We keep being asked for a proper decanter box: a wooden box with a lid that stands on a sideboard, holds four square decanters and locks. The buyers are hotels and people furnishing older houses, so it should look like a good period piece, in polished figured wood with the figure running on from the body into the lid. I expect 200 a year. It has to leave us at under £350 without the glass. It lives in heated rooms, dry in winter and damp in summer.

The glass is fixed: 88 mm square, 132 mm up to the shoulder, 205 mm high with the stopper (some come 2 mm taller), 0.8 kg empty, 0.7 litre. Give each bottle 1 to 2 mm of room a side, and keep the necks easy to grasp. The box must stand within 250 x 250 mm, and 290 mm high with the handle at rest and the key out. Empty, it should weigh under 3.5 kg. People will carry it full and locked by a handle on top, so it must take three times its full weight. The open lid must stay up by itself without tipping the empty box, and survive a 50 N push at its edge while someone holds the box. Shut on the sideboard, the seam should gap less than 1 mm.

The lock is to keep guests out, not burglars. It has to be our own, so that we can still mend it in thirty years, but its plate and key must sit where a stock two-inch box lock has them: plate 50.8 x 31.8 mm, 12.7 mm flange on the rim, key 19 mm below the rim. Someone will force the key, say 1 N m. We're a small cabinet shop with the usual wood machines, a press, a polishing room and a little metalwork. Outside we can call on foundries, stampers, laser cutters, platers, turners, moulders, upholsterers and hardware merchants.

# The design

**What the glass and the handle ask for**

Four full decanters weigh about 6 kg, and I allow 3 kg for the box. Three times that weight is about 265 N, so I design for 270 N on the handle with the lid locked. The lid is held at its back by the hinges and at its front by the lock, so each passes on 135 N. The other cases are the 50 N push on the open lid and the 1 N m on the key.

**Two by two, with a deep lid**

Four bottles in a row need about 415 mm, so they stand two by two. The inside is 191 mm square. A cross of 5 mm dividers leaves four 93 mm cells, and 1 mm felt on the walls leaves 1.4 mm of room a side. The dividers are 120 mm high, so they stop below the bottles' shoulders.

The seam decides how the glass is grasped. A lid of 25 mm, about as thick as its own top and padding, would leave the neck's lip some 26 mm below the rim. With a 54 mm lid the lip stands 3 mm above it, and there is 32 mm between neck and wall for fingers.

Inside the lid, 10 mm of soft foam behind a 2 mm felt pad presses the stoppers by 0.5 mm. A decanter that is 2 mm too tall squeezes the foam by 2.5 mm.

**Figured wood only where it shows**

Solid figured mahogany throughout is costly, and a solid top 217 mm wide would move about 1.5 mm between winter and summer in a frame that doesn't. So the walls are plain mahogany, 13 mm thick, with 1.5 mm figured mahogany outside. The top is 12 mm plywood and the bottom 9 mm plywood, both all but hidden. Walls of 20 mm would add about 0.8 kg and break the mass limit.

A veneered box usually gives itself away at the corners. Here each board is pressed on its veneer first, and the two are mitred as one, so every joint lies on an edge of the case. A plain mitre slides under the clamps, so only the outer 4.5 mm of the core is mitred, with a square step behind it. The top joins the lid's walls in the same way. The edges are rounded to 0.8 mm, which stays within the veneer.

The old way is to glue up a closed box and saw the lid off. Then the recesses for hinges and lock must be cut in a finished case. I make body and lid separately, with each lid wall from the same board and leaf as the body wall below it, and rout everything while the boards are flat. The two halves are then clamped rim to rim and sanded flush.

**A lid that stops itself**

A stay would need to fold beside the glass, where a rising decanter passes 2.5 mm from the wall. Bought 60 mm brass stop hinges need no stay: their heels meet at 95 degrees. Their pins lie in the plane of the back face and the seam, so wood never meets wood as the lid turns. The pair is rated for 1.8 kg, and I estimate the lid at 1 kg.

The 50 N push acts 220 mm from the pins. The leaves pry on the core's outer edge, 5.9 mm from the screws, so each of six screws is pulled with 50 x 220 / (6 x 5.9) = 310 N. Screws of 3 x 20 mm should hold about three times that.

**A handle that folds**

Nine kilos need a whole hand. Posts 74 mm apart and a bail 23 mm deep would leave 51 mm between the arms and 22 mm under the grip. That is room for two or three fingers, and a full box could slip from them and fall with its glass. So the posts stand 120 mm apart and the bail is 33 mm deep, which leaves 97 mm between the arms, for a hand some 90 mm wide, and 32 mm under the grip.

A fixed handle with that room and a 15.5 mm grip would stand 288 mm high. That fits, but with only 2 mm to spare. A bail with the same room folds onto the lid, suits a period piece and brings the height to 256.5 mm. It turns in its two posts on pivots that point outward into blind sockets, so it cannot come out once the posts are fixed.

The bar is 7 mm thick beside the central swelling. A swelling only 8 mm long would leave that bar to carry 135 N x 43.9 mm / 33.7 mm³ = 176 MPa over so wide a span, so the swelling is 54 mm long, which also fills the hand. With each pivot bearing at its tip, the bending beside it is then 135 N x 20.9 mm / 33.7 mm³ = 84 MPa. The 4.2 mm pivot sees the same: 135 x 4.5 / 7.3. The cast brass has a proof stress of about 120 MPa from a metal mould; an investment casting may have less, so the bail is to be tested.

Wood screws from above would pull on a few plies. Instead each post has an M4 shank through the top, with a self-locking nut on a 16 mm washer in a counterbore. The washer presses with 135 N / 185 mm² = 0.7 MPa. The foam covers the nuts.

**A lock that holds against a lift**

A bolt that shoots upward into the lid would only locate it. So the lid carries a strike with two hooks, which drop through the lock's flange, and the bolt slides 4 mm sideways over their toes. Locked, it covers them by 2.25 mm; unlocked, it clears them by 1.75 mm. Ramps on the bolt draw down a lid that isn't quite shut. One sprung lever holds the bolt at each end of its throw, and one turn of the key lifts the lever and moves the bolt.

The bolt passes 0.6 mm above the toes, because the recesses for strike and flange will vary in depth. The price is that the lid rises 0.7 mm at the front when the box is lifted.

If the hooks share the load, the 2.5 x 2 mm stem of each sees about 150 MPa: 67.5 N, at worst 4.25 mm off its centre, plus the direct pull. Half-hard bar of the strike's C360 brass yields from about 170 MPa, but one hook alone would see 300 MPa. So the two toes must be milled in one pass, and the bolt's two nibs likewise.

A forced key brings its bit against the bolt's lower edge, 5.3 mm from the axis, with 190 N. That bends the bit's root to about 175 MPa, too much for cast brass, so the key is steel with brass plating.

**Making 200 a year**

- Wall boards, plywood and dividers are routed. Inside corners are round, and grooves stay under half the wall's thickness.
- Bail, backplates and key are investment cast. The leaves and scrolls come with the casting, and 200 boxes would not pay for pressure-casting dies.
- Posts, lock pillars and the key's pin are turned. Bolt, lever and strike are milled from brass flat. The lever's spring is cut from spring steel strip.
- Lock plate, cap and escutcheon are laser cut from brass sheet, and the plate is then bent. Felt and foam are laser cut too. None of these needs a press tool.
- Hinges, screws, nuts, washers, the bolt's stop pin and the glass are bought.

**Order of assembly**

1. Press the boards on their veneers, rout them and varnish the inner faces.
2. Stand the halved dividers on the bottom and glue the body's walls round them. Glue the lid's walls round the top.
3. Clamp lid to body, sand them flush, round the edges and polish. Glue in the escutcheon, and the cloth underneath.
4. Slip the posts onto the bail, bolt the handle down through its backplates, then glue in foam, pad and linings.
5. Rivet up the lock and screw it in, then the strike. Glue in the cell felts.
6. Screw the hinges to the lid, then to the body with the lid held open. Shim the strike if the bolt binds.

**Check against the brief**

- Footprint: met, 220 x 223 mm over the hinges, key out, within 250 x 250 mm.
- Height: met, 256.5 mm of the 290 mm allowed, with the bail down.
- Empty mass: estimated at 2.9 kg; to be weighed.
- Room round the glass: met, 1.4 mm a side for the 1 to 2 mm asked. Taller bottles: the foam has the travel; to be tried with four at once.
- Grasping the necks: 32 mm is free between neck and wall, but fingers must first pass the lip, where it is 24.5 mm; to be tried by hand.
- Three times the full weight: bail, posts, top, hinges, lock and glue joints are to be tested together.
- Carrying it full: by its sizes the bail takes a whole hand. Before any box is sold, it must pass the lifting test and be tried with a full box.
- Open lid: it rests behind its pins. About the base's rear edge, the empty body's 1.9 kg x 106 mm outweighs the lid's 1 kg x some 50 mm. Met by estimate, to be tried.
- 50 N push: to be tested. It puts 5.5 N m on each hinge's heels and pin, which a rating by lid weight doesn't cover, so the hinge maker must confirm it before release. If nobody holds the box, even a full one tips at about 20 N.
- Seam under 1 mm: to be tested, since it rests on flat rims. It opens further while the box hangs from its handle.
- Dry winters and damp summers: not shown. Plywood keeps the top's width, but veneer on one face may cup it. A finished box must go through both climates; if the top cups, it needs a balancing veneer underneath.
- Figure: met; it runs on from body to lid, less the saw cut and trimming.
- Lock position: met for plate (50.8 x 31.8 mm), flange (12.7 mm) and key (19 mm below the rim). A stock lock's case may need some fitting.
- Mending the lock: met. Four screws release it, and its pieces can be remade from bar, strip and sheet. To open it, the cap's two rivets must be drilled out and the pillars replaced.
- 1 N m on the key: to be tested.
- Cost: not costed. Quotes and shop hours must be summed against the £350 before release. Plain cores, plywood, thin figured faces and the lack of press tools serve it.

One more trade-off remains: one lever without wards gives little security, which is all that was asked.

design.py (build123d, millimetres) builds the pieces and their assembly, and ends with product, the parts list, where each made piece names the folder of its shop programs. Its other words: bodies: what moves as one, the first standing still; joins: how the copies of a body hold; joints: a tree, each at 0 in the pose drawn; after: joints that move first; holds_by: the pair that keeps a setting, or hand, or load; flexible: thin and springy; stops: copies that meet at the end of a range; followers: pushed along until they touch; springs: their two ends; order: each copy with the way it comes from, and how far; show: about six seconds of the product at work; set: formed after fitting; comes_out: pulls right out; pushed: stays until it is moved on; carries: the load of its use; yearly: how many are made in a year; spec: the ratings, loads, sizes and flows of such a product; turn: leaves its place by turning; aside: pushed off its place meanwhile.

FILE: design.py
"""Veneered mahogany decanter box: hinged at -x, locked at +x, with a brass bail on the lid."""
from math import asin, cos, degrees, radians, sin, sqrt

from build123d import *


# Case
WIDTH, BODY_H, LID_H = 220, 186, 54
VENEER, EDGE_R, SEAM_EASE = 1.5, 0.8, 0.4
WALL, MITRE = 13, 4.5  # core boards and their rebated mitres
BOTTOM_T, TONGUE, GROOVE = 9, 4.5, 5
TOP_T = 12  # mitred into the lid's walls like a corner
DIVIDER_T, DIVIDER_H, HOUSING, SHOULDER = 5, 120, 3, 8
BAIZE, BAIZE_INSET, LINING_INSET, PAD_T, CUSHION_T = 1, 4, 2, 2, 10
FIT = 0.1  # glue line
LET_IN = 0.25  # room round brassware in its recess
CORE = WIDTH - 2 * VENEER
INSIDE, REBATE = CORE - 2 * WALL, WALL + FIT
LID_WALL_H = LID_H - VENEER
LINING_H = LID_WALL_H - TOP_T - CUSHION_T - PAD_T - LINING_INSET
LINING_Y = LINING_INSET + LINING_H / 2
FLOOR_Z, SEAM_Z, TOP_Z = BAIZE + BOTTOM_T, BAIZE + BODY_H, BAIZE + BODY_H + LID_H
CEILING_Z = TOP_Z - VENEER - TOP_T
HOUSING_Y, HOUSING_L = BOTTOM_T + DIVIDER_H / 2 - BODY_H, DIVIDER_H - SHOULDER + 1

# Handle
POST_Y, POST_D, POST_H, POST_NECK, PIVOT_H = 60, 10.5, 10.5, 6.5, 6.5
POST_THREAD, POST_SHANK, POST_HOLE = 4, 13.5, 4.5  # M4 x 0.7
SQUARE, SQUARE_L = 4.4, 2  # the post's square neck keys it to the backplate
SPUR_D, SPUR_L, SPUR_HOLE, SPURS = 2, 3.5, 2.2, [(-8, -8), (8, 8)]  # two spurs key the backplate to the lid
SOCKET_D, SOCKET_DEPTH, PIVOT_D, PIVOT_L = 4.5, 6, 4.2, 4.5
NUT_BORE, NUT_DEPTH, WASHER_D, WASHER_T = 17, 7, 16, 1.2
PLATE, PLATE_T, BOSS_D, BOSS_H, PIERCE_R = 21, 1.2, 9, 2.2, 5.5
BAIL_REACH, BAIL_BEND, ARM_D, ARM_L, FLARE_D, SWELL_D, SWELL_L, LEAVES = 33, 12, 5.2, 19, 6.2, 15.5, 54, 10  # room for a whole hand
BAIL_NECK, BAIL_D, BAIL_END = 7.6, 7, 5.4  # the bar is thickest where the load bends it most, and tapers round the corners
ARM_Y = POST_Y - POST_D / 2 - ARM_D / 2 - 0.4
GRIP_Y = ARM_Y - BAIL_BEND
BAIL_REST = degrees(asin((SWELL_D / 2 - PIVOT_H) / BAIL_REACH))

# Bought 60 mm brass stop hinges, for lids to 1.8 kg; their heels hold the open lid
STOP_HINGE_L = 60  # length along the pin
STOP_HINGE_W = 12  # leaf width from the pin's axis
STOP_HINGE_T = 3.4  # leaf thickness
STOP_HINGE_HEEL = 3.116  # how far the leaf reaches behind the pin's axis
STOP_HINGE_K = 5.6  # knuckle diameter
STOP_HINGE_PIN = 2.8  # pin diameter
STOP_HINGE_N = 5  # knuckles
STOP_HINGE_HX = 7.4  # screw holes from the pin's axis
STOP_HINGE_HY = [-23, 0, 23]  # screw holes along the pin, from the middle
STOP_HINGE_HOLE = 3.2  # screw hole
STOP_HINGE_SINK = 6.2  # countersink diameter
HINGE_Y, OPENING = 52, 95
HINGE_SCREW, HINGE_PILOT, HINGE_PILOT_DEPTH = (3, 20), 2.25, 20.7

# Half-mortise lever lock: x along the wall and y up from the key pin, z out from the wall's inner face.
# Plate, selvedge and key have the sizes of the stock 2 inch box lock
LOCK_W, LOCK_H, SELVEDGE, KEY_DROP, SHEET, BEND_R = 50.8, 31.8, 12.7, 19, 1.2, 1
LOCK_SCREW, LOCK_SCREW_HOLE, LOCK_PILOT, LOCK_PILOT_DEPTH, BEND_RELIEF = (2, 10), 2.4, 1.4, 10.5, 2.5
LOCK_SCREWS = [(x, y) for x in (-21.5, 21.5) for y in (-8, 10)]
MORTISE_W, MORTISE_H, MORTISE_DEPTH, MORTISE_R, PLATE_CORNER, SELVEDGE_CORNER = 35.5, 30, 10.5, 3.5, 2.5, 1.5
PILLAR_X, PILLAR_Y, FOOT_D, JOURNAL_D, NECK_D = 11, 2.4, 6, 4.4, 3
RIVET_D, RIVET_HOLE, RIVET_HEAD, RIVET_H, RIVET_SINK = 2, 2.1, 3, 0.6, 3.6
LOCK_RIVETS = [(-PILLAR_X, PILLAR_Y), (0, 0), (PILLAR_X, PILLAR_Y)]
KEY_PIN_D, KEY_PIN_L, COLLAR_D, COLLAR_T = 3.1, 9, 8, 1.4
KEY_D, KEY_L, PIPE_D, PIPE_DEPTH, BIT_R, BIT_W, BIT_L, BOW_D, BOW_WIRE = 4.8, 51, 3.2, 10, 7.1, 2, 5.2, 20, 3
BOLT_L, BOLT_T, BOLT_LOW, BOLT_TOP, THROW, OVERRUN, TALON_TOP, TALON_R = 29.5, 3, 4, 17.7, 4, 0.25, 7.6, 1
STUMP_D, STUMP_HOLE, STUMP_L, STUMP_X, STUMP_Y = 2.5, 2.48, 6, 10, 7
LEVER_T, LEVER_LIFT, HUB_R, LEVER_TOP, CUTTER_R = 2, 7, 4, 10.8, 0.8
SLIT, SPRING_T, SPRING_W, SPRING_Y, SPRING_GRIP, SPRING_ROOT, SPRING_ANGLE, SPRING_BEND = 0.5, 0.4, 1.8, 12.2, 3.5, 5, 15, 2
HOOK_X, HOOK_T, HOOK_W, HOOK_L, TOE_L, TOE_H, NIB_W, NIB_RAMP, HOOK_GAP = 6.75, 2, 5.5, 6.6, 3, 2.3, 2.5, (1.1, 0.6), 0.75
STRIKE_W, STRIKE_T, STRIKE_SCREWS, STRIKE_HOLE, HOOK_LEAD = 8, 2, (-20, 0, 20), 2.8, 0.5
STRIKE_SCREW, STRIKE_PILOT, STRIKE_PILOT_DEPTH = (2.5, 16), 1.8, 17
ESCUTCHEON_D, KEYHOLE_Y, KEYWAY = 18, -2.4, (6.5, 12)
PLAY, END_PLAY = 0.1, 0.25
NIB_GAP = 0.6  # room over the hooks' toes, for a strike and a selvedge that lie too deep in the wood
TOE_Y = KEY_DROP - HOOK_L + TOE_H
BOLT_Z, NIB_Y = (WALL - BOLT_T) / 2, TOE_Y + NIB_GAP
LEVER_Z, CAP_Z = BOLT_Z - END_PLAY - LEVER_T, BOLT_Z + BOLT_T + END_PLAY
TALON_W = 2 * (sqrt((BIT_R + TALON_R) ** 2 - (BOLT_LOW + TALON_R) ** 2) - TALON_R) - THROW
SPRING_X = -PILLAR_X + 1 - SPRING_GRIP
KEY_STOP = 90 + degrees(asin((BOLT_LOW - BIT_W / 2) / (BIT_R - BIT_W / 2)))  # turned past its work, the bit meets the bolt's lower edge

# Bought square case decanters, the low pattern that is made for boxes: 205 high with the stopper
DECANTER, DECANTER_BODY, DECANTER_H, STOPPER_H, GLASS, HEEL_R = 88, 132, 179, 26, 4, 6
CELL, CELL_PITCH = (INSIDE - DIVIDER_T) / 2, (INSIDE + DIVIDER_T) / 2
CELLS = [(x * CELL_PITCH / 2, y * CELL_PITCH / 2, FLOOR_Z + BAIZE) for x in (1, -1) for y in (-1, 1)]
TRAY, TRAY_H, FLAP = CELL - 2 * FIT, DIVIDER_H - LINING_INSET, CELL - 5  # felt in each cell

UP = (Align.CENTER, Align.CENTER, Align.MIN)
DOWN = (Align.CENTER, Align.CENTER, Align.MAX)
RISING, HANGING = (Align.CENTER, Align.MIN), (Align.CENTER, Align.MAX)


# Walls: x along the grain, y up from the seam, z inward from the veneer's glue line.
# Each board and the top is pressed oversize on its veneer, and the two are routed as one: the mitres run out on the case's edges.
def board(height, shoulder):
    """A wall with a mitred lip at each end and a square shoulder behind it."""
    end = CORE / 2
    half = [(end, 0), (end - MITRE, MITRE), *([(end - shoulder, MITRE)] if shoulder > MITRE else []), (end - shoulder, WALL)]
    with BuildPart() as wall:
        with BuildSketch(Plane.XZ):
            Polygon(*half, *[(-x, z) for x, z in reversed(half)], align=None)
        extrude(amount=height, dir=(0, 1, 0))
    return wall.part


def body_wall(shoulder):
    with BuildPart() as wall:
        add(board(-BODY_H, shoulder))
        with BuildSketch(Plane.XY.offset(WALL)):  # groove for the bottom
            with Locations((0, BOTTOM_T - BODY_H)):
                Rectangle(CORE, TONGUE, align=HANGING)
        extrude(amount=-GROOVE, mode=Mode.SUBTRACT)
        with BuildSketch(Plane.XY.offset(WALL)):  # housing for a divider
            with Locations((0, HOUSING_Y)):
                SlotOverall(HOUSING_L, DIVIDER_T + 2 * FIT, rotation=90)
        extrude(amount=-HOUSING, mode=Mode.SUBTRACT)
    return wall.part


def lid_wall(shoulder):
    with BuildPart() as wall:
        add(board(LID_WALL_H, shoulder))
        with BuildSketch(Plane.YZ):  # mitre and seat for the top
            with Locations((LID_WALL_H, 0)):
                Polygon((0, 0), (0, WALL), (-MITRE, WALL), (-MITRE, MITRE), align=None)
        extrude(amount=CORE, both=True, mode=Mode.SUBTRACT)
    return wall.part


def rim(side):
    """The rim of a body wall (1) or a lid wall (-1), with its normal out of the wood."""
    return Plane((0, 0, 0), x_dir=(-side, 0, 0), z_dir=(0, side, 0))


def hinge_pilots():
    return [(middle + along, STOP_HINGE_HX - VENEER) for middle in (-HINGE_Y, HINGE_Y) for along in STOP_HINGE_HY]


def with_hinge_recesses(plain, side):
    with BuildPart() as wall:
        add(plain)
        with BuildSketch(rim(side)):
            with Locations((-HINGE_Y, 0), (HINGE_Y, 0)):
                RectangleRounded(STOP_HINGE_L + 2 * LET_IN, 2 * (STOP_HINGE_W - VENEER + LET_IN), 1.5)
        extrude(amount=-STOP_HINGE_T, mode=Mode.SUBTRACT)
        with Locations(rim(side)), Locations(*hinge_pilots()):
            Hole(HINGE_PILOT / 2, HINGE_PILOT_DEPTH)
    return wall.part


def make_body_side():
    return body_wall(MITRE)


def make_body_back():
    return with_hinge_recesses(body_wall(REBATE), 1)


def make_body_front():
    inner, width = Plane.XY.offset(WALL), LOCK_W + 2 * LET_IN
    with BuildPart() as wall:
        add(body_wall(REBATE))
        with BuildSketch(inner):  # lock plate
            RectangleRounded(width, 2 * (LOCK_H + LET_IN), PLATE_CORNER)
        extrude(amount=-SHEET, mode=Mode.SUBTRACT)
        with BuildSketch(rim(1)):  # selvedge
            RectangleRounded(width, 2 * WALL, SELVEDGE_CORNER, align=RISING)
        extrude(amount=-SHEET, mode=Mode.SUBTRACT)
        with BuildSketch(inner):  # lock case
            RectangleRounded(MORTISE_W, 2 * MORTISE_H, MORTISE_R)
        extrude(amount=-MORTISE_DEPTH, mode=Mode.SUBTRACT)
        with BuildSketch(rim(1)):  # relief for the inside of the plate's bend
            with Locations((0, WALL - SHEET)):
                SlotOverall(width, BEND_RELIEF)
        extrude(amount=-SHEET - BEND_R, mode=Mode.SUBTRACT)
        with BuildSketch():
            with Locations((0, KEYHOLE_Y - KEY_DROP)):
                SlotOverall(KEYWAY[1], KEYWAY[0], rotation=90)
        extrude(amount=WALL, mode=Mode.SUBTRACT)
        with Locations(*[(x, y - KEY_DROP, WALL) for x, y in LOCK_SCREWS]):
            Hole(LOCK_PILOT / 2, LOCK_PILOT_DEPTH)
    return wall.part


def make_lid_side():
    return lid_wall(MITRE)


def make_lid_back():
    return with_hinge_recesses(lid_wall(REBATE), -1)


def make_lid_front():
    with BuildPart() as wall:
        add(lid_wall(REBATE))
        with BuildSketch(rim(-1)):  # strike
            with Locations((0, WALL / 2)):
                SlotOverall(LOCK_W + 2 * LET_IN, STRIKE_W + 2 * LET_IN)
        extrude(amount=-STRIKE_T, mode=Mode.SUBTRACT)
        with Locations(rim(-1)), Locations(*[(x, WALL / 2) for x in STRIKE_SCREWS]):
            Hole(STRIKE_PILOT / 2, STRIKE_PILOT_DEPTH)
    return wall.part


def make_bottom():
    with BuildPart() as panel:
        Box(INSIDE - 2 * FIT, INSIDE - 2 * FIT, BOTTOM_T, align=UP)
        with BuildSketch(Plane.XY.offset(BOTTOM_T)):
            Rectangle(INSIDE + 2 * (GROOVE - FIT), INSIDE + 2 * (GROOVE - FIT))
        extrude(amount=2 * FIT - TONGUE)
    return panel.part


def spur_holes():
    return [(x, post + y) for post in (-POST_Y, POST_Y) for x, y in SPURS]


def make_top():
    with BuildPart() as panel:
        with BuildSketch(Plane.XY.offset(TOP_T)):  # mitred lip
            Rectangle(CORE, CORE)
        extrude(amount=-MITRE, taper=45)
        Box(CORE - 2 * REBATE, CORE - 2 * REBATE, TOP_T, align=UP)
        with Locations(*[Location((0, y, 0), (180, 0, 0)) for y in (-POST_Y, POST_Y)]):
            CounterBoreHole(POST_HOLE / 2, NUT_BORE / 2, NUT_DEPTH)
        with Locations(*spur_holes()):
            Hole(SPUR_HOLE / 2)
    return panel.part


def make_divider():
    with BuildPart() as divider:
        with BuildSketch() as outline:
            Rectangle(INSIDE - 2 * FIT, DIVIDER_H)
            Rectangle(INSIDE + 2 * (HOUSING - FIT), DIVIDER_H - 2 * SHOULDER)
            fillet([v for v in outline.vertices() if abs(v.X) < INSIDE / 2 and abs(v.Y) < DIVIDER_H / 2 - 1], 1.6)
            with Locations((0, DIVIDER_H / 2)):  # halving slot
                SlotCenterToCenter(DIVIDER_H, DIVIDER_T + 2 * FIT, rotation=90, mode=Mode.SUBTRACT)
        extrude(amount=DIVIDER_T)
    return divider.part


# Veneers: x along the grain, y up from the seam, z outward from the glue face
def mitred_sheet(length):
    """Its edges are sanded round on the glued case."""
    with BuildPart() as case:
        with Locations((0, 0, VENEER)):
            Box(WIDTH, length, WALL, align=DOWN)
        fillet(case.edges(), EDGE_R)
    with BuildPart() as sheet:
        with BuildSketch(Plane.XY.offset(VENEER)):
            Rectangle(WIDTH, length)
        extrude(amount=-VENEER, taper=45)
        add(case.part, mode=Mode.INTERSECT)
    return sheet.part


def veneer(height):
    """Square at the seam and at the floor, mitred elsewhere."""
    with BuildPart() as sheet:
        add(mitred_sheet(2 * LID_H if height > 0 else 2 * TOP_Z))
        with BuildSketch(Plane.YZ) as section:
            Polygon((0, 0), (height, 0), (height, VENEER), (0, VENEER), align=None)
            chamfer(section.vertices().sort_by_distance((0, VENEER, 0))[0], SEAM_EASE)
        extrude(amount=WIDTH, both=True, mode=Mode.INTERSECT)
    return sheet.part


def with_hinge_notches(plain):
    with BuildPart() as sheet:
        add(plain)
        with BuildSketch():
            with Locations((-HINGE_Y, 0), (HINGE_Y, 0)):
                RectangleRounded(STOP_HINGE_L + 2 * LET_IN, 2 * (STOP_HINGE_T + LET_IN), CUTTER_R)
        extrude(amount=VENEER, mode=Mode.SUBTRACT)
    return sheet.part


def make_body_side_veneer():
    return veneer(-BODY_H)


def make_body_back_veneer():
    return with_hinge_notches(veneer(-BODY_H))


def make_body_front_veneer():
    with BuildPart() as sheet:
        add(veneer(-BODY_H))
        with Locations((0, KEYHOLE_Y - KEY_DROP, VENEER)):
            Hole(ESCUTCHEON_D / 2 + FIT)
    return sheet.part


def make_lid_side_veneer():
    return veneer(LID_H)


def make_lid_back_veneer():
    return with_hinge_notches(veneer(LID_H))


def make_lid_front_veneer():
    return veneer(LID_H)


def make_top_veneer():
    with BuildPart() as sheet:
        add(mitred_sheet(WIDTH))
        with Locations((0, -POST_Y), (0, POST_Y)):
            Hole(POST_HOLE / 2)
        with Locations(*spur_holes()):
            Hole(SPUR_HOLE / 2)
    return sheet.part


def felt(length, width, thickness):
    with BuildPart() as cloth:
        with BuildSketch():
            RectangleRounded(length, width, 0.5)
        extrude(amount=thickness)
    return cloth.part


def make_base_cloth():
    return felt(WIDTH - 2 * BAIZE_INSET, WIDTH - 2 * BAIZE_INSET, BAIZE)


def make_lid_cushion():
    """Soft foam behind the pad: it keeps the stoppers down, and yields to a taller decanter."""
    return felt(INSIDE - 1, INSIDE - 1, CUSHION_T)


def make_lid_pad():
    return felt(INSIDE - 1, INSIDE - 1, PAD_T)


def make_lid_lining():
    return felt(INSIDE - 2 * BAIZE - FIT, LINING_H, BAIZE)


def make_cell_lining():
    """A cross of felt, folded up to cover a cell's floor and four walls."""
    with BuildPart() as tray:
        with BuildSketch(Plane.XZ):
            RectangleRounded(TRAY, 2 * TRAY_H, 2 * BAIZE, align=RISING)
            offset(amount=-BAIZE, mode=Mode.SUBTRACT)
            Rectangle(TRAY, TRAY_H, align=RISING, mode=Mode.INTERSECT)
        add(extrude(amount=FLAP / 2, both=True).rotate(Axis.Z, 90))
    return tray.part


# Handle
def leaf(length, root, tip):
    """A teardrop along x, from a narrow root to a round tip centred at its length."""
    with BuildPart() as drop:
        with BuildSketch():
            with BuildLine():
                flank = Polyline((length + tip, 0), (0, 0), (0, root), (length, tip))
                RadiusArc(flank @ 1, flank @ 0, tip)
            make_face()
        revolve(axis=Axis.X)
    return drop.part


def bail_arm():
    """Tapered corner, flared collar, arm and pivot at the +y end."""
    r, arm, corner = BAIL_END / 2, ARM_D / 2, BAIL_BEND - BAIL_REACH
    with BuildPart() as end:
        with BuildLine():
            bend = CenterArc((corner, GRIP_Y), BAIL_BEND, 180, -90)
        for along, d in ((0, BAIL_D), (1, BAIL_END)):
            with BuildSketch(Plane(bend @ along, x_dir=(0, 0, 1), z_dir=bend % along)):
                Circle(d / 2)
        sweep(multisection=True)
        with BuildSketch(Plane.XZ.offset(-ARM_Y)) as profile:
            Polygon((corner, 0), (3.5, 0), (3.5, arm), (3 - ARM_L, arm), (0.6 - ARM_L, arm - 0.1), (-0.4 - ARM_L, FLARE_D / 2), (corner, r), align=None)
            fillet(profile.vertices().sort_by_distance((3.5, arm, 0))[0], 1.5)
        revolve(axis=Axis((0, ARM_Y, 0), (1, 0, 0)))
        with BuildSketch(Plane.XZ.offset(-ARM_Y)):  # pivot
            Circle(PIVOT_D / 2)
        extrude(amount=-arm - PIVOT_L)
    return end.part


def make_bail():
    """It pivots on the y axis and lies toward -x."""
    r, neck, half, grip = BAIL_D / 2, BAIL_NECK / 2, SWELL_L / 2, Axis((-BAIL_REACH, 0, 0), (0, 1, 0))
    petal = Location((-BAIL_REACH + 3.3, half + 7.6, 0), (0, 0, -80)) * leaf(6, 0.7, 1.35)
    end = [bail_arm(), *[petal.rotate(grip, k * 360 / LEAVES) for k in range(LEAVES)]]
    with BuildPart() as bail:
        with BuildSketch(Plane.YZ.offset(-BAIL_REACH)) as profile:  # swelling, with a leaf cup and two beads at each side
            with BuildLine():
                Polyline((half, 7.1), (half + 0.2, 5.5), (half + 7.2, neck))
                ThreePointArc((half + 7.2, neck), (half + 8.3, neck + 0.6), (half + 9.4, neck))
                ThreePointArc((half + 9.4, neck), (half + 10.2, r + 0.5), (half + 11, r))
                Polyline((half + 11, r), (GRIP_Y, r), (GRIP_Y, 0), (0, 0))
                mirror(about=Plane.YZ)
                ThreePointArc((-half, 7.1), (0, SWELL_D / 2), (half, 7.1))
            make_face()
            fillet(profile.vertices().group_by(Axis.Y)[-1], 1.5)
        revolve(axis=grip)
        add(end + [piece.rotate(Axis.X, 180) for piece in end])
    return bail.part


def post_profile():
    """Radius against height above the lid's top."""
    r, shank, foot, dome = POST_D / 2, POST_THREAD / 2, BOSS_H + 0.6, 0.6
    with BuildSketch() as profile:
        with BuildLine():
            Polyline((0, POST_H), (0, -POST_SHANK), (shank - 0.5, -POST_SHANK), (shank, 0.5 - POST_SHANK), (shank, BOSS_H - SQUARE_L),
                     (POST_NECK / 2, BOSS_H - SQUARE_L), (POST_NECK / 2, foot), (r, foot), (r, POST_H - dome))
            RadiusArc((r, POST_H - dome), (0, POST_H), -(r**2 + dome**2) / (2 * dome))
        make_face()
        fillet(profile.vertices().group_by(Axis.X)[-1], 1.4)
    return profile.sketch


def make_post():
    with BuildPart() as post:
        revolve(Plane.XZ * post_profile(), Axis.Z)
        with BuildSketch(Plane.XY.offset(BOSS_H)):
            Circle(POST_D / 2)
            Rectangle(SQUARE, SQUARE, mode=Mode.SUBTRACT)
        extrude(amount=-SQUARE_L, mode=Mode.SUBTRACT)
        with Locations(Plane((0, -POST_D / 2, PIVOT_H), z_dir=(0, -1, 0))):
            Hole(SOCKET_D / 2, SOCKET_DEPTH)
    return post.part

def backplate_casting():
    half = PLATE / 2
    with BuildPart() as plate:
        with BuildSketch():
            RectangleRounded(PLATE - 1.4, PLATE - 0.6, 1.2)
        extrude(amount=PLATE_T)
        with Locations((0, 0, PLATE_T)):
            with PolarLocations(PIERCE_R + 0.3, 4, 45):  # a long leaf into each corner
                add(leaf(7.4, 0.5, 1.15))
            for side in (0, 180):  # a fan of leaves at each end
                for angle, length in ((-29, 3.9), (-14.5, 2.9), (0, 2.6), (14.5, 2.9), (29, 3.9)):
                    with PolarLocations(PIERCE_R + 1.5, 1, side + angle):
                        add(leaf(length, 0.5, 0.9))
            with GridLocations(5.2, 2 * half - 4.6, 2, 2):  # a pair of scrolls at each side
                Torus(1.45, 0.6)
                Sphere(0.7)
        Cylinder(BOSS_D / 2, BOSS_H, align=UP)
        chamfer(plate.edges().filter_by(GeomType.CIRCLE).filter_by(lambda e: abs(e.radius - BOSS_D / 2) < FIT).sort_by(Axis.Z)[-1], 0.6)
        with BuildSketch():
            with PolarLocations(0, 4):
                SlotArc(CenterArc((0, 0), PIERCE_R, -19, 38), 1.7)
        extrude(amount=BOSS_H, mode=Mode.SUBTRACT)
        with Locations(*SPURS):
            Cone(SPUR_D / 2 - 0.2, SPUR_D / 2, SPUR_L, align=DOWN)
    return plate.part


def make_backplate():
    with BuildPart() as plate:
        add(backplate_casting())
        Box(POST_HOLE, POST_HOLE, BOSS_H, align=UP, mode=Mode.SUBTRACT)
    return plate.part

# Lock
def hook_slots():
    with BuildSketch() as slots:
        with Locations((-HOOK_X, 0), (HOOK_X, 0)):
            RectangleRounded(HOOK_W + 2 * HOOK_GAP, HOOK_T + 1.2, 0.3)
    return slots.sketch


def make_lock_plate():
    with BuildPart() as plate:
        with BuildSketch(Plane.ZY) as section:
            Polygon((0, KEY_DROP - LOCK_H), (SHEET, KEY_DROP - LOCK_H), (SHEET, KEY_DROP - SHEET), (SELVEDGE, KEY_DROP - SHEET), (SELVEDGE, KEY_DROP), (0, KEY_DROP), align=None)
            fillet(section.vertices().sort_by_distance((0, KEY_DROP, 0))[0], BEND_R + SHEET)
            fillet(section.vertices().sort_by_distance((SHEET, KEY_DROP - SHEET - 0.1, 0))[0], BEND_R)
        extrude(amount=LOCK_W / 2, both=True)
        fillet(plate.edges().filter_by(Axis.Z).group_by(Axis.Y)[0], PLATE_CORNER)
        fillet(plate.edges().filter_by(Axis.Y).group_by(Axis.Z)[-1], SELVEDGE_CORNER)
        with BuildSketch(Plane.XZ.offset(-KEY_DROP)):
            with Locations((0, WALL / 2)):
                add(hook_slots())
        extrude(amount=SHEET, mode=Mode.SUBTRACT)
        with Locations(*[Location((x, y, 0), (180, 0, 0)) for x, y in LOCK_RIVETS]):
            CounterSinkHole(RIVET_HOLE / 2, RIVET_SINK / 2, SHEET, 90)
        with Locations(*[Location((x, y, 0), (180, 0, 0)) for x, y in LOCK_SCREWS]):
            CounterSinkHole(LOCK_SCREW_HOLE / 2, LOCK_SCREW[0], SHEET, 90)
    return plate.part


def stepped(*steps):
    """A turned pin from (diameter, from z, to z) steps."""
    with BuildPart() as pin:
        for d, low, high in steps:
            with Locations((0, 0, low)):
                Cylinder(d / 2, high - low, align=UP)
    return pin.part


def plate_rivet(tail):
    """Set flush in the lock plate's countersink; as turned, it has a plain tail instead."""
    with BuildPart() as rivet:
        add(stepped((RIVET_D, -tail, SHEET)))
        if not tail:
            Cone(RIVET_SINK / 2, RIVET_D / 2, (RIVET_SINK - RIVET_D) / 2, align=UP)
    return rivet.part


def make_pillar(tail=0, head=(RIVET_HEAD, RIVET_H)):
    (d, h), top = head, CAP_Z + SHEET
    with BuildPart() as pillar:
        add(plate_rivet(tail))
        add(stepped((FOOT_D, SHEET, LEVER_Z), (JOURNAL_D, LEVER_Z, BOLT_Z), (NECK_D, BOLT_Z, CAP_Z), (RIVET_D, CAP_Z, top), (d, top, top + h)))
    return pillar.part


def make_key_pin(tail=0):
    with BuildPart() as pin:
        add(plate_rivet(tail))
        add(stepped((COLLAR_D, SHEET, SHEET + COLLAR_T), (KEY_PIN_D, SHEET + COLLAR_T, SHEET + KEY_PIN_L)))
        chamfer(pin.edges().sort_by(Axis.Z)[-1], 0.5)
    return pin.part


def keyhole(room):
    with BuildSketch() as hole:
        Circle(KEY_D / 2 + room)
        RectangleRounded(BIT_W + 2 * room, BIT_R + room, 0.6, align=HANGING)
    return hole.sketch


def make_lock_cap():
    with BuildPart() as cap:
        with BuildSketch():
            with Locations((0, 1)):
                RectangleRounded(BOLT_L + 1, 21, 3)
            add(keyhole(0.3), mode=Mode.SUBTRACT)
            with Locations((-PILLAR_X, PILLAR_Y), (PILLAR_X, PILLAR_Y)):
                Circle(RIVET_HOLE / 2, mode=Mode.SUBTRACT)
            with Locations((STUMP_X, STUMP_Y)):  # its ends stop the bolt; its sides stay clear, so that the selvedge takes the load
                SlotOverall(THROW + STUMP_D + 2 * OVERRUN, STUMP_D + 1.2, mode=Mode.SUBTRACT)
        extrude(amount=SHEET)
    return cap.part


def make_bolt():
    """At mid throw; its nibs point to +x, and their ramps draw the lid down."""
    back, (run, rise) = KEY_DROP - HOOK_L - HOOK_GAP, NIB_RAMP
    with BuildPart() as bolt:
        with BuildSketch() as outline:
            with Locations((0, BOLT_LOW)):
                Rectangle(BOLT_L, back - BOLT_LOW, align=RISING)
                Rectangle(TALON_W, TALON_TOP - BOLT_LOW, align=RISING, mode=Mode.SUBTRACT)
            fillet([v for v in outline.vertices() if abs(v.X) < TALON_W], TALON_R)
            with Locations(*[(x - HOOK_W / 2 - HOOK_GAP - THROW / 2, 0) for x in (-HOOK_X, HOOK_X)]):
                Polygon((-NIB_W, back), (0, back), (0, NIB_Y), (TOE_L - run, NIB_Y), (TOE_L, NIB_Y + rise), (TOE_L, BOLT_TOP), (-NIB_W, BOLT_TOP), align=None)
            roots = [v for v in outline.vertices() if abs(v.Y - back) < PLAY and abs(v.X) < BOLT_L / 2 - PLAY]
            under_nibs = outline.vertices().filter_by_position(Axis.Y, NIB_Y - PLAY, NIB_Y + PLAY).sort_by(Axis.X)[::2]
            fillet(roots + list(under_nibs), CUTTER_R)
            with Locations((STUMP_X, STUMP_Y)):
                Circle(STUMP_HOLE / 2, mode=Mode.SUBTRACT)  # reamed: a press fit for the stump
        extrude(amount=BOLT_T)
    return bolt.part


def lowered(x, y, angle=LEVER_LIFT):
    """Where a point of the lifted lever lies when the lever is at rest."""
    pivot = Vector(-PILLAR_X, PILLAR_Y)
    return pivot + (Vector(x, y) - pivot).rotate(Axis.Z, -angle)


def lever_outline():
    left, boss, heel, comb = -PILLAR_X - HUB_R, SPRING_X + SPRING_GRIP, 3.7, STUMP_Y - 0.5
    with BuildSketch() as outline:
        Polygon((left, PILLAR_Y), (-PILLAR_X, PILLAR_Y), (-PILLAR_X, heel), (0, heel), (0, 2), (7.3, 2), (7.3, comb), (BOLT_L / 2, comb), (BOLT_L / 2, LEVER_TOP),
                (boss, LEVER_TOP), (boss, SPRING_Y + 1.7), (left, SPRING_Y + 1.7), align=None)
        with Locations((-PILLAR_X, PILLAR_Y)):
            Circle(HUB_R)
            Circle((JOURNAL_D + PLAY) / 2, mode=Mode.SUBTRACT)
        with Locations(lowered(0, 0)):  # the belly is concentric with the key when lifted
            Circle(BIT_R, mode=Mode.SUBTRACT)
        for x in (STUMP_X - THROW / 2, STUMP_X + THROW / 2):  # a notch for the stump at each end of the throw
            top, mouth = lowered(x, STUMP_Y, 0.5), lowered(x, STUMP_Y, 1.6 * LEVER_LIFT)
            SlotCenterPoint((top + mouth) / 2, top, STUMP_D + 0.4, mode=Mode.SUBTRACT)
        fillet([outline.vertices().sort_by_distance(p)[0] for p in ((-PILLAR_X + HUB_R, heel, 0), (boss, LEVER_TOP, 0))], CUTTER_R)
    return outline.sketch


def make_lever():
    with BuildPart() as lever:
        extrude(lever_outline(), LEVER_T)
        with Locations((SPRING_X, SPRING_Y)):  # slit for the spring
            Box(SPRING_GRIP, SLIT, LEVER_T, align=(Align.MIN, Align.CENTER, Align.MIN), mode=Mode.SUBTRACT)
    return lever.part


def spring_leaf():
    """Length of the straight leaf whose tip just reaches the selvedge."""
    slope = radians(SPRING_ANGLE)
    return (KEY_DROP - SHEET - SPRING_Y - SPRING_T / 2 - SPRING_BEND * (1 - cos(slope))) / sin(slope)


def make_lever_spring():
    with BuildPart() as spring:
        with BuildSketch():
            with BuildLine():
                root = Line((0, 0), (SPRING_ROOT, 0))
                bend = JernArc(root @ 1, root % 1, SPRING_BEND + SPRING_T / 2, SPRING_ANGLE)
                PolarLine(bend @ 1, spring_leaf(), SPRING_ANGLE)
            trace(line_width=SPRING_T)
        extrude(amount=SPRING_W)
    return spring.part


def make_strike():
    """z = 0 is the lid's rim; the hooks point along +z."""
    w = HOOK_W / 2
    with BuildPart() as strike:
        with BuildSketch():
            SlotOverall(LOCK_W, STRIKE_W)
        extrude(amount=-STRIKE_T)
        with Locations(*[(x, 0) for x in STRIKE_SCREWS]):
            CounterSinkHole(STRIKE_HOLE / 2, STRIKE_SCREW[0], counter_sink_angle=90)
        with BuildSketch(Plane.XZ):
            with Locations((-HOOK_X, 0), (HOOK_X, 0)):
                Polygon((w, 0), (w, HOOK_L), (-w, HOOK_L), (-w, HOOK_L - TOE_H), (TOE_L - w, HOOK_L - TOE_H), (TOE_L - w, 0), align=None)
        extrude(amount=HOOK_T / 2, both=True)
        chamfer(strike.edges().group_by(Axis.Z)[-1], HOOK_LEAD)
    return strike.part


def key_casting(stock=0):
    r, neck = KEY_D / 2, KEY_L - BOW_D + BOW_WIRE / 2
    with BuildPart() as key:
        Cylinder(r, neck, align=UP)
        with Locations((0, 0, neck - 4)):
            Torus(r - 0.3, 1.2)
        with Locations(Location((0, 0, KEY_L - BOW_D / 2), (0, 90, 0))):
            Torus((BOW_D - BOW_WIRE) / 2, BOW_WIRE / 2)
        with BuildSketch():
            SlotOverall(BIT_R + stock, BIT_W, rotation=90, align=(Align.MAX, Align.CENTER))
        extrude(amount=BIT_L)
    return key.part


def make_key():
    with BuildPart() as key:
        add(key_casting())
        Cylinder(PIPE_D / 2, PIPE_DEPTH, align=UP, mode=Mode.SUBTRACT)
    return key.part


def make_escutcheon():
    with BuildPart() as plate:
        with BuildSketch():
            with Locations((0, KEYHOLE_Y)):
                Circle(ESCUTCHEON_D / 2)
            add(keyhole(0.7), mode=Mode.SUBTRACT)
        extrude(amount=VENEER)
    return plate.part


# Bought parts
def stop_hinge_helper(own):
    """The box's leaf, with its own knuckles; the rest of the pin's line is cut free for the other leaf's."""
    pitch = STOP_HINGE_L / STOP_HINGE_N
    with BuildPart() as leaf:
        with BuildSketch(Plane.XZ):
            Polygon((-STOP_HINGE_W, 0), (STOP_HINGE_HEEL, 0), (0, STOP_HINGE_T), (-STOP_HINGE_W, STOP_HINGE_T), align=None)  # the slope behind the pin is the stop
        extrude(amount=STOP_HINGE_L / 2, both=True)
        fillet(leaf.edges().filter_by(Axis.Z).group_by(Axis.X)[0], 1)
        for k in range(STOP_HINGE_N):
            with Locations(Location((0, (k + 0.5) * pitch - STOP_HINGE_L / 2, STOP_HINGE_T), (90, 0, 0))):
                if k % 2 == own:
                    Cylinder(STOP_HINGE_K / 2, pitch - 0.1)
                else:
                    Cylinder(STOP_HINGE_K / 2 + 0.1, pitch, mode=Mode.SUBTRACT)
        with Locations(*[(-STOP_HINGE_HX, y, STOP_HINGE_T) for y in STOP_HINGE_HY]):
            CounterSinkHole(STOP_HINGE_HOLE / 2, STOP_HINGE_SINK / 2, counter_sink_angle=90)
    return leaf.part


def make_stop_hinge_box_leaf():
    with BuildPart() as leaf:
        add(stop_hinge_helper(0))
        with Locations(Location((0, 0, STOP_HINGE_T), (90, 0, 0))):
            Cylinder(STOP_HINGE_PIN / 2, STOP_HINGE_L)  # the pin, fixed in this leaf
    return leaf.part


def make_stop_hinge_lid_leaf():
    with BuildPart() as leaf:
        # the same leaf, mirrored in the plane where the two stops meet
        mirror(stop_hinge_helper(1), about=Plane((0, 0, STOP_HINGE_T), z_dir=(STOP_HINGE_T, 0, STOP_HINGE_HEEL)))
        with Locations(Location((0, 0, STOP_HINGE_T), (90, 0, 0))):
            Cylinder(STOP_HINGE_PIN / 2 + 0.03, STOP_HINGE_L, mode=Mode.SUBTRACT)
    return leaf.part


def make_wood_screw(d, length):
    with BuildPart() as screw:
        with BuildSketch(Plane.XZ):
            Polygon((0, 0), (0, -length), (0.1, -length), (d / 2, 1.2 * d - length), (d / 2, -d / 2), (d, 0), align=None)
        revolve(axis=Axis.Z)
        Box(2 * d, d / 5, d / 2, mode=Mode.SUBTRACT)
    return screw.part


def make_nut():
    with BuildPart() as nut:
        with BuildSketch():
            RegularPolygon(3.5, 6, major_radius=False)
            Circle(POST_THREAD / 2, mode=Mode.SUBTRACT)
        extrude(amount=3.2)
        with BuildSketch():  # crown with the nylon ring
            Circle(3.3)
            Circle(POST_THREAD / 2, mode=Mode.SUBTRACT)
        extrude(amount=5)
    return nut.part


def make_washer():
    with BuildPart() as washer:
        Cylinder(WASHER_D / 2, WASHER_T, align=UP)
        Hole(2.15)
    return washer.part


def make_decanter():
    shoulder = DECANTER_BODY + 20
    with BuildPart() as bottle:
        for wall, mode in ((0, Mode.ADD), (GLASS, Mode.SUBTRACT)):
            with BuildSketch(Plane.XY.offset(2 * wall)):
                RectangleRounded(DECANTER - 2 * wall, DECANTER - 2 * wall, 12 - wall)
            extrude(amount=DECANTER_BODY - 3 * wall, mode=mode)
            with BuildSketch(Plane.XY.offset(DECANTER_BODY - wall)):
                RectangleRounded(DECANTER - 2 * wall, DECANTER - 2 * wall, 12 - wall)
            with BuildSketch(Plane.XY.offset(shoulder - wall)):
                RectangleRounded(40 - 2 * wall, 40 - 2 * wall, 12 - wall)
            loft(mode=mode)
        fillet(bottle.edges().group_by(Axis.Z)[0], HEEL_R)
        add(stepped((29, shoulder, DECANTER_H - 4), (44, DECANTER_H - 4, DECANTER_H)))
        with Locations((0, 0, DECANTER_H)):  # ground taper, 1 in 10
            Cone(8, 10, 40, align=DOWN, mode=Mode.SUBTRACT)
    return bottle.part


def make_stopper():
    with BuildPart() as stopper:
        with BuildSketch(Plane.XZ):
            Polygon((0, -20), (9, -20), (10, 0), (8, 5), (20, 12), (20, 17), (12, STOPPER_H), (0, STOPPER_H), align=None)
        revolve(axis=Axis.Z)
    return stopper.part


def wall_at(angle, half=CORE / 2):
    return Rot(0, 0, angle) * Location(Plane((half, 0, SEAM_Z), x_dir=(0, -1, 0), z_dir=(-1, 0, 0)))


def veneer_at(angle, half=CORE / 2):
    return wall_at(angle, half) * Rot(0, 180, 0)


if __name__ == "__main__":
    FRONT, BACK, SIDES, FLIP = 0, 180, (-90, 90), Rot(180, 0, 0)
    lock = veneer_at(FRONT, INSIDE / 2) * Pos(0, -KEY_DROP)
    strike = lock * Pos(0, KEY_DROP, WALL / 2) * Rot(90, 0, 0)
    hinges = [Pos(-WIDTH / 2, y, SEAM_Z) for y in (-HINGE_Y, HINGE_Y)]
    leaf_screws = [Pos(STOP_HINGE_HX, y, HINGE_SCREW[0] - STOP_HINGE_SINK / 2) for y in STOP_HINGE_HY]
    unit = Rot(0, 0, 180) * Pos(0, 0, -STOP_HINGE_T)
    posts = [Rot(0, 0, a) * Pos(0, POST_Y, TOP_Z) for a in (180, 0)]
    nut_seat = Pos(0, 0, NUT_DEPTH - TOP_T - VENEER) * FLIP
    cells = [Pos(at) for at in CELLS]
    divider = Pos(0, DIVIDER_T / 2, 0) * Rot(90, 0, 0) * make_divider()
    hinge_screw = make_wood_screw(*HINGE_SCREW)
    assembly = Compound(children=[
        Pos(0, 0, BAIZE) * make_bottom(),  # Bottom-1
        *[Pos(0, 0, FLOOR_Z + DIVIDER_H / 2) * turn * divider for turn in (Rot(0, 0, 0), Rot(0, 0, 90) * FLIP)],  # Divider
        *[wall_at(a) * make_body_side() for a in SIDES],  # Body side
        wall_at(FRONT) * make_body_front(),  # Body front-1
        wall_at(BACK) * make_body_back(),  # Body back-1
        *[veneer_at(a) * make_body_side_veneer() for a in SIDES],  # Body side veneer
        veneer_at(FRONT) * make_body_front_veneer(),  # Body front veneer-1
        veneer_at(BACK) * make_body_back_veneer(),  # Body back veneer-1
        make_base_cloth(),  # Base cloth-1
        Pos(0, 0, CEILING_Z) * make_top(),  # Top-1
        *[wall_at(a) * make_lid_side() for a in SIDES],  # Lid side
        wall_at(FRONT) * make_lid_front(),  # Lid front-1
        wall_at(BACK) * make_lid_back(),  # Lid back-1
        *[veneer_at(a) * make_lid_side_veneer() for a in SIDES],  # Lid side veneer
        veneer_at(FRONT) * make_lid_front_veneer(),  # Lid front veneer-1
        veneer_at(BACK) * make_lid_back_veneer(),  # Lid back veneer-1
        Pos(0, 0, TOP_Z - VENEER) * make_top_veneer(),  # Top veneer-1
        Pos(0, 0, CEILING_Z - CUSHION_T) * make_lid_cushion(),  # Lid cushion-1
        Pos(0, 0, CEILING_Z - CUSHION_T - PAD_T) * make_lid_pad(),  # Lid pad-1
        *[wall_at(a, INSIDE / 2) * Pos(0, LINING_Y) * make_lid_lining() for a in (FRONT, BACK, *SIDES)],  # Lid lining
        *[at * Pos(0, 0, -BAIZE) * make_cell_lining() for at in cells],  # Cell lining
        *[at * make_backplate() for at in posts],  # Backplate
        *[at * make_post() for at in posts],  # Post
        *[at * nut_seat * make_washer() for at in posts],  # Washer
        *[at * nut_seat * Pos(0, 0, WASHER_T) * make_nut() for at in posts],  # Nut
        Pos(0, 0, TOP_Z + PIVOT_H) * Rot(0, BAIL_REST, 0) * make_bail(),  # Bail-1
        *[at * unit * make_stop_hinge_box_leaf() for at in hinges],  # Hinge box leaf
        *[at * Rot(0, OPENING, 0) * unit * make_stop_hinge_lid_leaf() for at in hinges],  # Hinge lid leaf
        *[at * side * hole * hinge_screw for side in (Rot(0, 0, 0), FLIP) for at in hinges for hole in leaf_screws],  # Hinge screw
        lock * make_lock_plate(),  # Lock plate-1
        *[lock * Pos(x, PILLAR_Y) * make_pillar() for x in (-PILLAR_X, PILLAR_X)],  # Pillar
        lock * make_key_pin(),  # Key pin-1
        lock * Pos(0, 0, LEVER_Z) * make_lever(),  # Lever-1
        lock * Pos(SPRING_X, SPRING_Y, LEVER_Z) * make_lever_spring(),  # Lever spring-1
        lock * Pos(-THROW / 2, 0, BOLT_Z) * make_bolt(),  # Bolt-1
        lock * Pos(STUMP_X - THROW / 2, STUMP_Y, LEVER_Z + 2 * END_PLAY) * stepped((STUMP_D, 0, STUMP_L)),  # Stump-1
        lock * Pos(0, 0, CAP_Z) * make_lock_cap(),  # Lock cap-1
        *[lock * Pos(x, y) * FLIP * make_wood_screw(*LOCK_SCREW) for x, y in LOCK_SCREWS],  # Lock screw
        strike * make_strike(),  # Strike-1
        *[strike * Pos(x, 0) * make_wood_screw(*STRIKE_SCREW) for x in STRIKE_SCREWS],  # Strike screw
        lock * Pos(0, 0, WALL) * make_escutcheon(),  # Escutcheon-1
        lock * Pos(0, 0, SHEET + COLLAR_T + PLAY) * make_key(),  # Key-1
        *[at * make_decanter() for at in cells],  # Decanter
        *[at * Pos(0, 0, DECANTER_H) * make_stopper() for at in cells],  # Stopper
    ])


def made(material, finish, *names):
    return {name: {"folder": name.lower().replace(" ", "_"), "material": material, "finish": finish} for name in names}


def copies(name, last, first=1):
    return [f"{name}-{k}" for k in range(first, last + 1)]


def put(names, way, travel=30):
    return [{"put": [name], "from": way, "travel": travel} for name in ([names] if isinstance(names, str) else names)]


def pressed(core, sheet, way):
    return {"group": core, "steps": [{"put": [core]}, *put(sheet, way)]}


def shell(part):
    """The walls of the body or the lid in gluing order, each with its veneer and the way that it faces."""
    return [(f"{part} {name}-{k}", f"{part} {name} veneer-{k}", way) for name, k, way in (("side", 1, NEAR), ("side", 2, FAR), ("front", 1, RIGHT), ("back", 1, LEFT))]


def fold(part):
    return [step for wall, _, way in shell(part) for step in put(f"@{wall}", way)]


def walls(part, kind=""):
    return [f"{part} front{kind}-1", f"{part} back{kind}-1", *copies(f"{part} side{kind}", 2)]


RIGHT, LEFT, FAR, NEAR, ABOVE, BELOW = [1, 0, 0], [-1, 0, 0], [0, 1, 0], [0, -1, 0], [0, 0, 1], [0, 0, -1]
KEY_Z, BRASS = SEAM_Z - KEY_DROP, {"material": "brass", "finish": "brass"}
SPRING_AT, SPRING_TIP = INSIDE / 2 + LEVER_Z + SPRING_W / 2, SPRING_X + SPRING_ROOT + spring_leaf() * cos(radians(SPRING_ANGLE))

LININGS, TRAYS, DECANTERS = copies("Lid lining", 4), copies("Cell lining", 4), ["decanter", "second decanter", "third decanter", "fourth decanter"]
LID = ["Top-1", "Top veneer-1", *walls("Lid"), *walls("Lid", " veneer"), "Lid cushion-1", "Lid pad-1", *LININGS, "Strike-1", *copies("Hinge screw", 12, 7), *copies("Strike screw", 3),
       *[c for name in ("Backplate", "Post", "Washer", "Nut", "Hinge lid leaf") for c in copies(name, 2)]]
LIFT = 270  # three times the weight of the full box
HINGE = {"bought": "stop hinge 60, brass, stops at 95 degrees", **BRASS}
product = {
    "name": "Veneered mahogany decanter box",
    "yearly": 200,

    "pieces": {
        **made("mahogany", "mahogany", "Body side", "Body front", "Body back", "Lid side", "Lid front", "Lid back", "Divider", "Top veneer",
               "Body side veneer", "Body front veneer", "Body back veneer", "Lid side veneer", "Lid front veneer", "Lid back veneer"),
        **made("plywood", "mahogany", "Bottom"),  # mahogany-faced
        **made("plywood", "plywood", "Top"),
        **made("felt", "dark green felt", "Base cloth", "Lid pad", "Lid lining", "Cell lining"),
        **made("foam", "grey foam", "Lid cushion"),
        **made("brass CC754S", "brass", "Backplate", "Bail"),
        **made("alloy steel 42CrMo4", "brass", "Key"),  # brass plated
        **made("brass C360", "brass", "Post", "Bolt", "Lever", "Strike"),
        **made("brass C260", "brass", "Lock plate", "Lock cap", "Escutcheon"),
        "Pillar": {"folder": "pillar", "material": "brass C260", "finish": "brass", "set": True},
        "Key pin": {"folder": "key_pin", "material": "bolt steel 23MnB4", "finish": "blackened steel", "set": True},
        "Lever spring": {"folder": "lever_spring", "material": "spring steel", "finish": "blackened steel", "flexible": True},
        "Hinge box leaf": {**HINGE, "grams": 23.5},
        "Hinge lid leaf": {**HINGE, "grams": 21.9},
        "Hinge screw": {"bought": "WOOD 3x20", **BRASS},
        "Strike screw": {"bought": "WOOD 2.5x16", **BRASS},
        "Lock screw": {"bought": "WOOD 2x10", **BRASS},
        "Nut": {"bought": "ISO10511 M4", **BRASS},
        "Washer": {"bought": "large or penny washer M4, 16 x 1.2, zinc steel", "material": "mild steel", "finish": "zinc steel", "grams": 1.76},
        "Stump": {"bought": "ISO2338 2.5x6"},
        "Decanter": {"bought": "square case decanter 88 x 88, 205 high with its stopper, 0.7 litre", "material": "glass", "finish": "clear", "grams": 750},
        "Stopper": {"bought": "ground glass decanter stopper 20", "material": "glass", "finish": "clear", "grams": 60},
    },
    "bodies": {
        "body": ["Bottom-1"],
        "lid": LID,
        "bail": ["Bail-1"],
        "key": ["Key-1"],
        "bolt": ["Bolt-1", "Stump-1"],
        "lever": ["Lever-1", "Lever spring-1"],
        **{name: [f"Decanter-{k}", f"Stopper-{k}"] for k, name in enumerate(DECANTERS, 1)},
    },
    "joins": [
        *[[side, end, "glue"] for part in ("Body", "Lid") for side in walls(part)[2:] for end in walls(part)[:2]],
        *[[*pair, "glue"] for part in ("Body", "Lid") for pair in zip(walls(part, " veneer"), walls(part))],
        *[["Bottom-1", wall, "glue"] for wall in walls("Body")],
        *[["Top-1", wall, "glue"] for wall in walls("Lid")],
        *[[f"Divider-{1 + k // 2}", wall, "glue"] for k, wall in enumerate(walls("Body"))],
        *[[*pair, "glue"] for pair in zip(LININGS, walls("Lid"))],
        *[[tray, board, "glue"] for k, tray in enumerate(TRAYS) for board in ("Bottom-1", *copies("Divider", 2), walls("Body")[k // 2], walls("Body")[2 + k % 2])],
        ["Top veneer-1", "Top-1", "glue"], ["Lid cushion-1", "Top-1", "glue"], ["Lid pad-1", "Lid cushion-1", "glue"],
        ["Base cloth-1", "Bottom-1", "glue"], ["Escutcheon-1", "Body front-1", "glue"],
        *[[pillar, plate, "stake"] for pillar in copies("Pillar", 2) for plate in ("Lock plate-1", "Lock cap-1")],
        ["Key pin-1", "Lock plate-1", "stake"], ["Stump-1", "Bolt-1", "press"], ["Lever spring-1", "Lever-1", "solder"],
        *[[*pair, "rests"] for pair in zip(copies("Stopper", 4), copies("Decanter", 4))],
    ],
    "joints": [  # the box stands shut and unlocked; one clockwise turn of the key locks it
        # The key slides out only with its bit down, and the lid lifts only with the bolt back
        {"name": "key", "type": "turn-slide", "on": "body", "moves": "key", "at": [INSIDE / 2, 0, KEY_Z], "axis": RIGHT, "range": {"turn": [-360 - KEY_STOP, KEY_STOP], "slide": [0, 15]}, "comes_out": True},
        {"name": "lever", "type": "hinge", "on": "body", "moves": "lever", "at": [INSIDE / 2 + LEVER_Z, -PILLAR_X, KEY_Z + PILLAR_Y], "axis": RIGHT, "range": [0, LEVER_LIFT]},
        {"name": "bolt", "type": "slide", "on": "body", "moves": "bolt", "at": [INSIDE / 2 + WALL / 2, 0, KEY_Z + STUMP_Y], "axis": FAR, "range": [-OVERRUN, THROW + OVERRUN]},
        {"name": "lid", "type": "hinge", "on": "body", "moves": "lid", "at": [-WIDTH / 2, 0, SEAM_Z], "axis": NEAR, "range": [0, OPENING]},
        {"name": "bail", "type": "hinge", "on": "lid", "moves": "bail", "at": [0, 0, TOP_Z + PIVOT_H], "axis": FAR, "range": [0, 180 - 2 * BAIL_REST], "holds_by": "hand"},
        *[{"name": name, "type": "slide", "on": "body", "moves": name, "at": at, "axis": ABOVE, "range": [0, SEAM_Z - FLOOR_Z], "comes_out": True, "holds_by": "hand", "after": {"lid": OPENING}}
          for name, at in zip(DECANTERS, CELLS)],
    ],
    "followers": [
        {"joint": "lever", "between": ["Lever-1", "Key-1"], "toward": -1},
        {"joint": "bolt", "between": ["Bolt-1", "Key-1"], "pushed": True},
    ],
    "springs": [{"copy": "Lever spring-1", "from": ["lever", [SPRING_AT, SPRING_X, KEY_Z + SPRING_Y]], "to": ["body", [SPRING_AT, SPRING_TIP, SEAM_Z - SHEET - SPRING_T / 2]]}],
    "stops": [
        {"joint": "lid", "at": 0, "between": ["Lid front-1", "Body front-1"]},
        *[{"joint": "lid", "at": OPENING, "between": [f"Hinge lid leaf-{k}", f"Hinge box leaf-{k}"]} for k in (1, 2)],
        *[{"joint": "bail", "at": at, "between": ["Bail-1", "Top veneer-1"]} for at in (0, 180 - 2 * BAIL_REST)],
        *[{"joint": "bolt", "at": at, "between": ["Stump-1", "Lock cap-1"]} for at in (-OVERRUN, THROW + OVERRUN)],
        *[{"joint": "key.turn", "at": at, "between": ["Key-1", "Bolt-1"]} for at in (-360 - KEY_STOP, KEY_STOP)],
        {"joint": "lever", "at": 0, "between": ["Lever-1", "Stump-1"]},
        *[{"joint": name, "at": 0, "between": [bottle, tray]} for name, bottle, tray in zip(DECANTERS, copies("Decanter", 4), TRAYS)],
    ],
    "order": [
        # Lid and body are clamped up rim to rim, sanded flush together and polished before any brass goes on
        *[pressed(*board) for board in (*shell("Body"), *shell("Lid"), ("Top-1", "Top veneer-1", ABOVE))],
        {"put": ["Bottom-1"]}, *put(copies("Divider", 2), ABOVE, DIVIDER_H + 5), *fold("Body"), *put("Escutcheon-1", RIGHT), *put("Base cloth-1", BELOW),
        {"group": "lever", "steps": [{"put": ["Lever-1"]}, *put("Lever spring-1", RIGHT)]},
        {"group": "bolt", "steps": [{"put": ["Bolt-1"]}, *put("Stump-1", RIGHT)]},
        {"group": "lock", "steps": [{"put": ["Lock plate-1"]}, *put([*copies("Pillar", 2), "Key pin-1", "@lever", "@bolt", "Lock cap-1"], RIGHT)]},
        *put(["@lock", *copies("Lock screw", 4)], LEFT, 15), *put(TRAYS, ABOVE, BODY_H),
        {"group": "handle", "steps": [{"put": ["Bail-1"]}, *put("Post-1", NEAR), *put("Post-2", FAR)]},
        {"group": "lid", "steps": [
            {"put": ["@Top-1"]}, *fold("Lid"), *put([*copies("Backplate", 2), "@handle"], ABOVE),
            *put([*copies("Washer", 2), *copies("Nut", 2), "Lid cushion-1", "Lid pad-1", *LININGS, "Strike-1", *copies("Strike screw", 3)], BELOW, LID_H),
            *[{"put": [f"Hinge lid leaf-{k}", f"Hinge box leaf-{k}"], "from": BELOW, "travel": 30} for k in (1, 2)],
            {"put": copies("Hinge screw", 12, 7), "from": BELOW, "travel": 30, "aside": {leaf: [-20, 0, 0] for leaf in copies("Hinge box leaf", 2)}}]},
        *put("@lid", ABOVE, LID_H),
        *[{"put": names, "from": ABOVE, "travel": travel, "aside": {c: [0, 0, TOP_Z] for c in [*LID, "Bail-1"]}}
          for names, travel in ((copies("Hinge screw", 6), 30), (copies("Decanter", 4), BODY_H), (copies("Stopper", 4), 30))],
        *put("Key-1", RIGHT),
    ],
    "carries": [{"on": ["Bottom-1"], "newtons": 30}],  # the spirits in four full decanters
    "spec": {
        "size": [None, WIDTH, TOP_Z + SWELL_D],
        "work": [{"drive": "key.turn", "by": "finger", "out": "bolt", "travel": THROW}],
        "loads": [
            # The locked box is lifted by its bail. The pull runs along the bail's arms and up the posts; hinges and lock each pass on half of it
            {"on": "Bail-1", "newtons": LIFT, "way": LEFT, "at": [-BAIL_REACH, 0, TOP_Z + SWELL_D / 2]},
            *[{"on": post, "newtons": LIFT / 2, "way": ABOVE} for post in copies("Post", 2)],
            {"on": "Strike-1", "newtons": LIFT / 2, "way": BELOW, "at": [INSIDE / 2 + WALL / 2, HOOK_X - TOE_L / 2, KEY_Z + TOE_Y]},
            {"on": "Bolt-1", "newtons": LIFT / 2, "way": ABOVE, "at": [INSIDE / 2 + WALL / 2, HOOK_X - TOE_L / 2 - THROW, KEY_Z + NIB_Y]},
            {"on": "Lock plate-1", "newtons": LIFT / 2, "way": ABOVE, "at": [INSIDE / 2 + WALL / 2, 0, SEAM_Z - SHEET]},
            *[{"on": leaf, "newtons": LIFT / 4, "way": ABOVE} for leaf in copies("Hinge box leaf", 2)],
            {"on": "Bottom-1", "newtons": LIFT, "way": BELOW},
            {"joint": "lid", "newtons": 50},  # a hand that pushes the open lid back
            {"joint": "key.turn", "newton_metres": 1},  # fingers that force the key past its turn
        ],
    },
    "show": [
        {"move": {"lid": OPENING}, "seconds": 1.2}, {"move": {"decanter": 110}, "seconds": 0.7}, {"move": {"decanter": 0}, "seconds": 0.6},
        {"move": {"lid": 0}, "seconds": 1}, {"move": {"key.turn": -360}, "seconds": 1.5}, {"move": {"bail": 90 - BAIL_REST}, "seconds": 0.7},
    ],
}
